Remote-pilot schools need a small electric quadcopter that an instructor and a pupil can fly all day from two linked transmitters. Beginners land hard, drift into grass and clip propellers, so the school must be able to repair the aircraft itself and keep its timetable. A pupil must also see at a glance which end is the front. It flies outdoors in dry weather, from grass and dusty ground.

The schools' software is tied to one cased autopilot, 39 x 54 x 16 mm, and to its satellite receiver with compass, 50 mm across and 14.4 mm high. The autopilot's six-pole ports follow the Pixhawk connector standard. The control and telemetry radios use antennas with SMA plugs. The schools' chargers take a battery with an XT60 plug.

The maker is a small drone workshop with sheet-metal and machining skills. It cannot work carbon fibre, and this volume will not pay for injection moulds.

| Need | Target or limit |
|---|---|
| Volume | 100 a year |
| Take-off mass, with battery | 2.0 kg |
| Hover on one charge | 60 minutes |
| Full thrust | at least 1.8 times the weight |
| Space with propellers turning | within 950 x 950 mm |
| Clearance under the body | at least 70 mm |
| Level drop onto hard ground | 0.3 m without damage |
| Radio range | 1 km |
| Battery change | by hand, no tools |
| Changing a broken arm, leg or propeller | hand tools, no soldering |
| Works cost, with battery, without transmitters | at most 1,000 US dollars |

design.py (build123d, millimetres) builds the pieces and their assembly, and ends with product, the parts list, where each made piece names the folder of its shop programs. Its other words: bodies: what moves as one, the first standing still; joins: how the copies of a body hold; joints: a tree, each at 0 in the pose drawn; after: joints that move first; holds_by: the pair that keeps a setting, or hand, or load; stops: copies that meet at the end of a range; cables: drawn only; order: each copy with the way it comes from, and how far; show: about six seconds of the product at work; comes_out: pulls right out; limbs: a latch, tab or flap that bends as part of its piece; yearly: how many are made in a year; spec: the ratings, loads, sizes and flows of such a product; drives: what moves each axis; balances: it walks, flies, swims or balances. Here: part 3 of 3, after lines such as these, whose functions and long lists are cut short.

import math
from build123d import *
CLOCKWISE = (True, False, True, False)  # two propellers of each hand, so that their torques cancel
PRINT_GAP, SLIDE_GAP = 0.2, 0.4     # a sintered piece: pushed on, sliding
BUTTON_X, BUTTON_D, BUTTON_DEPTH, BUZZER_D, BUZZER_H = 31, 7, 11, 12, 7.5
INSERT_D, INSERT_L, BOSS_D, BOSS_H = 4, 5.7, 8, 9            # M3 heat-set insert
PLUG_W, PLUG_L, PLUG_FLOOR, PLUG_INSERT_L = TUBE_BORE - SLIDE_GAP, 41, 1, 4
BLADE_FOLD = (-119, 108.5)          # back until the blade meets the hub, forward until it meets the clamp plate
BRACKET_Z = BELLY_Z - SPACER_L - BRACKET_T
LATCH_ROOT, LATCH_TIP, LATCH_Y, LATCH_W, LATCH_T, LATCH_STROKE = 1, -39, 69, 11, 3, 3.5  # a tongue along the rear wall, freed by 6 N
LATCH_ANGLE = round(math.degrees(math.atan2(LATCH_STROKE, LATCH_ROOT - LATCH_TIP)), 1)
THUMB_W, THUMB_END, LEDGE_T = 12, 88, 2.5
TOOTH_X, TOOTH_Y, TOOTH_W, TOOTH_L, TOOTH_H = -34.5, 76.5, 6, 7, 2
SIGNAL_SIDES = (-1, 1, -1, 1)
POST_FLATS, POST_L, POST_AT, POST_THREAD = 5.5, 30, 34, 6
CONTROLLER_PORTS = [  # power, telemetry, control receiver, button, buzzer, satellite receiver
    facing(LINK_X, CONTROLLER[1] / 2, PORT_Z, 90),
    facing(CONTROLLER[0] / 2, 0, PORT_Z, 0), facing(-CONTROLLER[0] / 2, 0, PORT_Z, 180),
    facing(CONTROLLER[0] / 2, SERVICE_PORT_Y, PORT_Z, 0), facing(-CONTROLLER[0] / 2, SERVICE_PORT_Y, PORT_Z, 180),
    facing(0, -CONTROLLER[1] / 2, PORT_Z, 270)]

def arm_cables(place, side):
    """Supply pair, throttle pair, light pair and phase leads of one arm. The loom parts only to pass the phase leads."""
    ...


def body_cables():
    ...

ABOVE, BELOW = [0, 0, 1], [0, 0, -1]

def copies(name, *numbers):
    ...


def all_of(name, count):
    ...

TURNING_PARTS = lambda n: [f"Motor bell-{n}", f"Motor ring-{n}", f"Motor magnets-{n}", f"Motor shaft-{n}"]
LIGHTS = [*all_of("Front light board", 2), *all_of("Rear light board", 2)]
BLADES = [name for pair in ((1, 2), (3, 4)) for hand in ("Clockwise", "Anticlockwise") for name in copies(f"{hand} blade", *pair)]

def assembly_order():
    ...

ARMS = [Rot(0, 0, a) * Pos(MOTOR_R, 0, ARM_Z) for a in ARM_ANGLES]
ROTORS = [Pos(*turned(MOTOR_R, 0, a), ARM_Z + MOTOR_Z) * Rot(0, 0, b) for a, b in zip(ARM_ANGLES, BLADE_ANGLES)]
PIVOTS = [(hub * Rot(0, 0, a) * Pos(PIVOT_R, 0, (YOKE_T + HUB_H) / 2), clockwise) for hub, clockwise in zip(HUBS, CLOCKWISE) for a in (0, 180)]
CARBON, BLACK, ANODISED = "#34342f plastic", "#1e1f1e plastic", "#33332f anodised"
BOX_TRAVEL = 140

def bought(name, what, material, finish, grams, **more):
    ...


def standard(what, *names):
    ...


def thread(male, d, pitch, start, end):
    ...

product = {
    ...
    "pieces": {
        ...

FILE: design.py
        **bought("Arming button", "lit push-button switch M7, 5 V", "PA6", "red plastic", 2, threads=[thread(True, BUTTON_D, 0.75, (0, 0, 0), (0, 0, -7))]),
        **bought("Button nut", "panel nut M7 x 0.75", "brass", "nickel", 0.5, threads=[thread(False, BUTTON_D, 0.75, (0, 0, 0), (0, 0, 2))]),
        **bought("Buzzer", "buzzer 12 mm, 5 V 0.1 W", "ABS", BLACK, 1.6),
        **bought("Grommet", "rubber grommet 13 x 15 x 0.8", "rubber", "black rubber", 0.3),
        **bought("Damper", "hollow silicone ball damper 15 x 8, 30 Shore A, for 5 mm holes", "silicone", "#4a78c0 rubber", 0.5),
        **bought("Board spacer", "nylon spacer 6 x 3.2 x 5", "PA6", "white plastic", 0.1),
        **bought("Shelf post", "nylon hexagon standoff M3 x 30, male and female", "PA6", BLACK, 0.9,
                 threads=[thread(True, 3, 0.5, (0, 0, 0), (0, 0, -POST_THREAD)), thread(False, 3, 0.5, (0, 0, POST_L), (0, 0, POST_L - POST_THREAD))]),
        **bought("Canopy screw", "nylon button-head screw M3 x 35", "PA6", BLACK, 0.3, threads=[thread(True, 3, 0.5, (0, 0, 0), (0, 0, -35))]),
        **bought("Shelf screw", "nylon button-head screw M3 x 6", "PA6", BLACK, 0.08, threads=[thread(True, 3, 0.5, (0, 0, 0), (0, 0, -6))]),
        "Canopy insert": {"bought": f"INSERT M3x{INSERT_L}"}, "Plug insert": {"bought": f"INSERT M3x{PLUG_INSERT_L}"},
        # Every steel screw that ends in a tapped hole or an insert is fitted with medium threadlocker.
        **standard("ISO10642 M3x8", "Arm screw", "Motor plate screw"), **standard("ISO7380 M3x16", "Hanger screw"),
        **standard("ISO7380 M3x10", "Motor screw", "Board screw"),
        **standard("ISO7380 M3x6", "Rail screw", "Blade bolt", "Pod screw"), **standard("ISO7380 M3x5", "Stop screw"),
        **standard("ISO4762 M3x10", "Hub screw"), **standard("ISO4762 M2.5x16", "Pinch bolt"), **standard("ISO10511 M2.5", "Pinch nut"),
    },
    "bodies": {
        "frame": ["Lower plate-1"],
        **{f"rotor {n}": [*TURNING_PARTS(n), f"Propeller hub-{n}", f"Propeller clamp plate-{n}", *copies("Hub screw", 2 * n - 1, 2 * n), *copies("Blade bolt", 2 * n - 1, 2 * n)] for n in range(1, 5)},
        **{f"blade {k}": [name, *copies("Blade bush", 2 * k - 1, 2 * k)] for k, name in enumerate(BLADES, 1)},
        "battery": ["Battery box-1", "Battery pad-1", "Battery-1", "Battery strap-1", "Balance plug-1", "XT60 plug-1"],
    },
    "joins": [
        ["Dome-1", "Canopy-1", "glue"], ["Buzzer-1", "Rear wall-1", "glue"], ["Battery pad-1", "Battery box-1", "glue"], ["Battery strap-1", "Battery-1", "tie"], ["Battery strap-1", "Battery box-1", "tie"],
        *([name, "Canopy-1", "press"] for name in all_of("Canopy insert", 4)),
        *([f"Plug insert-{k}", f"Arm plug-{n}", "press"] for n in range(1, 5) for k in range(4 * n - 3, 4 * n + 1)),
        *([name, f"Arm-{n}", "glue"] for n in range(1, 5) for name in (*copies("Arm doubler", 2 * n - 1, 2 * n), f"Arm bush-{n}")),
        *([bush, name, "press"] for k, name in enumerate(BLADES, 1) for bush in copies("Blade bush", 2 * k - 1, 2 * k)),
        *([damper, name, "snap"] for damper in all_of("Damper", 4) for name in ("Upper plate-1", "Controller tray-1")),
        *(join for n in range(1, 5) for join in (
            [f"Grommet-{n}", f"Arm-{n}", "snap"], [f"Pod cover-{n}", f"Pod-{n}", "snap"], [f"Leg-{n}", f"Pod-{n}", "clamp"], [f"Foot-{n}", f"Leg-{n}", "glue"],
            [f"Motor socket-{n}", f"Speed controller-{n}", "solder"], [f"Motor plug-{n}", f"Motor socket-{n}", "press"],
            [f"Light socket-{n}", LIGHTS[n - 1], "solder"], [f"Light plug-{n}", f"Light socket-{n}", "press"],
            [f"XT30 socket-{n}", "Power board-1", "solder"], [f"XT30 plug-{n}", f"XT30 socket-{n}", "press"],
            [f"Signal socket-{n}", "Power board-1", "solder"], [f"Signal plug-{n}", f"Signal socket-{n}", "press"])),
        *([name, "Power board-1", "solder"] for name in ("XT60 socket-1", "Throttle socket-1", "Link socket-1")),
        ["Throttle plug-1", "Flight controller-1", "press"], ["Throttle plug-2", "Throttle socket-1", "press"],
        *([f"Link plug-{n}", socket, "press"] for n, socket in enumerate(["Flight controller-1"] * len(CONTROLLER_PORTS) + ["Link socket-1", "Telemetry radio-1", "Control receiver-1"], 1)),
        *([f"Tape pad-{n}", name, "glue"] for n, pair in enumerate([
            *zip(all_of("Pod", 4), all_of("Speed controller", 4)), ("Side wall-1", "Telemetry radio-1"), ("Side wall-2", "Control receiver-1"),
            *[("Controller tray-1", "Flight controller-1")] * 2, *[("Receiver shelf-1", "Satellite receiver-1")] * 2], 1) for name in pair),
    ],
    "limbs": [{"name": "latch", "of": "Battery box-1", "box": [[LATCH_TIP - 1, LATCH_Y - PRINT_GAP, -LATCH_T - 1], [LATCH_ROOT, THUMB_END + 1, TOOTH_H + 1]],
               "at": [LATCH_ROOT, LATCH_Y + LATCH_W / 2, BRACKET_Z - SLIDE_GAP - LATCH_T / 2], "axis": [0, -1, 0], "range": [0, LATCH_ANGLE]}],
    "joints": [
        *({"name": f"rotor {n}", "type": "hinge", "on": "frame", "moves": f"rotor {n}", "at": list(ROTORS[n - 1].position), "axis": BELOW if CLOCKWISE[n - 1] else ABOVE} for n in range(1, 5)),
        # The blades swing freely on their bushes: spinning lines them up, and they fold in a strike and for transport.
        *({"name": f"blade {k}", "type": "hinge", "on": f"rotor {(k + 1) // 2}", "moves": f"blade {k}", "at": list(at.position), "axis": BELOW if clockwise else ABOVE,
           "range": list(BLADE_FOLD), "holds_by": "load"} for k, (at, clockwise) in enumerate(PIVOTS, 1)),
        {"name": "battery", "type": "slide", "on": "frame", "moves": "battery", "at": [0, 0, BRACKET_Z], "axis": [0, 1, 0], "range": [0, BOX_TRAVEL], "comes_out": True,
         "after": {"latch": LATCH_ANGLE}, "holds_by": ["Battery box-1", "Box bracket-1"]},
    ],
    "stops": [{"joint": "battery", "at": 0, "between": ["Battery box-1", "Box bracket-1"]},
              *({"joint": f"blade {k}", "at": angle, "between": [name, f"{stop}-{(k + 1) // 2}"]}
                for k, name in enumerate(BLADES, 1) for angle, stop in zip(BLADE_FOLD, ("Propeller hub", "Propeller clamp plate")))],
    # 300 rpm/V is 0.032 N m/A: 9 A for good and 15 A at the peak, held to 14 A. A rotor hovers at 3,200 rpm and 0.1 N m, and gives 12 N at 4,700 rpm, 0.22 N m and 17 V.
    "drives": [{"joint": f"rotor {n}", "by": [f"Motor stator-{n}", f"Motor magnets-{n}"], "rated": 0.28, "peak": 0.45, "speed": 28200, "brake": False} for n in range(1, 5)],
    "balances": True,

    # Rail 21.6 V: pack (70 A, fuse 80 A) > 12 AWG pair > XT60 > shunts on the power board > XT30 > 18 AWG pair > each speed controller > MR30 > three 18 AWG phase leads > motor.
    # It carries under 10 A in hover, 28 A at full stick and 57 A at the most: each speed controller is set to govern its rotor at 4,700 rpm and to limit its current to 14 A.
    # Rail 5 V, 3 A: 2 A fuse > step-down converter on the power board > six-pole link cable (right) > flight controller; > an 18 ohm, 2 W resistor for each arm > signal plug > red and black pair > light plug > each light board.
    # A short in a light's lead draws 0.28 A through that resistor, and leaves the rail at 5 V.
    # Throttles: flight controller > five-pole throttle cable (left) > power board > signal plug > white and black pair > each speed controller. Battery volts and amperes return in the link cable.
    # Gyros, accelerometers and barometer are in the flight controller; it feeds and reads the satellite receiver (front cable), the radio and the receiver (side cables, then coaxial leads to the antennas).
    # Stop: the motor-cut switch on either transmitter, through the control receiver; the speed controllers also stop when their signal is lost.
    # The arming button (switch and lamp, three wires on the right) and the XT60 plug, which isolates the pack, are worked only while the rotors stand; the buzzer (pair on the left) warns.
    # The motors have no brakes, encoders or fans. The white lead on the pack is for the charger's balancer.
    # The arm's wires are drawn without the 40 mm of slack in the tube that lets the pod hang down to be plugged
    "cables": [*(wire for place, side in zip(ARMS, SIGNAL_SIDES) for wire in arm_cables(place, side)), *body_cables()],
    "order": assembly_order(),
    "show": [
        {"light": True, "seconds": 0.5},
        {"move": {f"rotor {n}": 360 for n in range(1, 5)}, "seconds": 1.5},
        {"move": {f"rotor {n}": 2520 for n in range(1, 5)}, "seconds": 2, "steady": True},
        {"move": {f"rotor {n}": 5400 if CLOCKWISE[n - 1] else 4320 for n in range(1, 5)}, "seconds": 2, "steady": True},
    ],
    "spec": {
        "grams": 2000, "volts": 21.6, "watts": 210, "run_hours": 1,
        "loads": [{"on": f"Motor base-{n}", "newtons": 12, "way": ABOVE} for n in range(1, 5)],  # each rotor's full thrust
    },
}
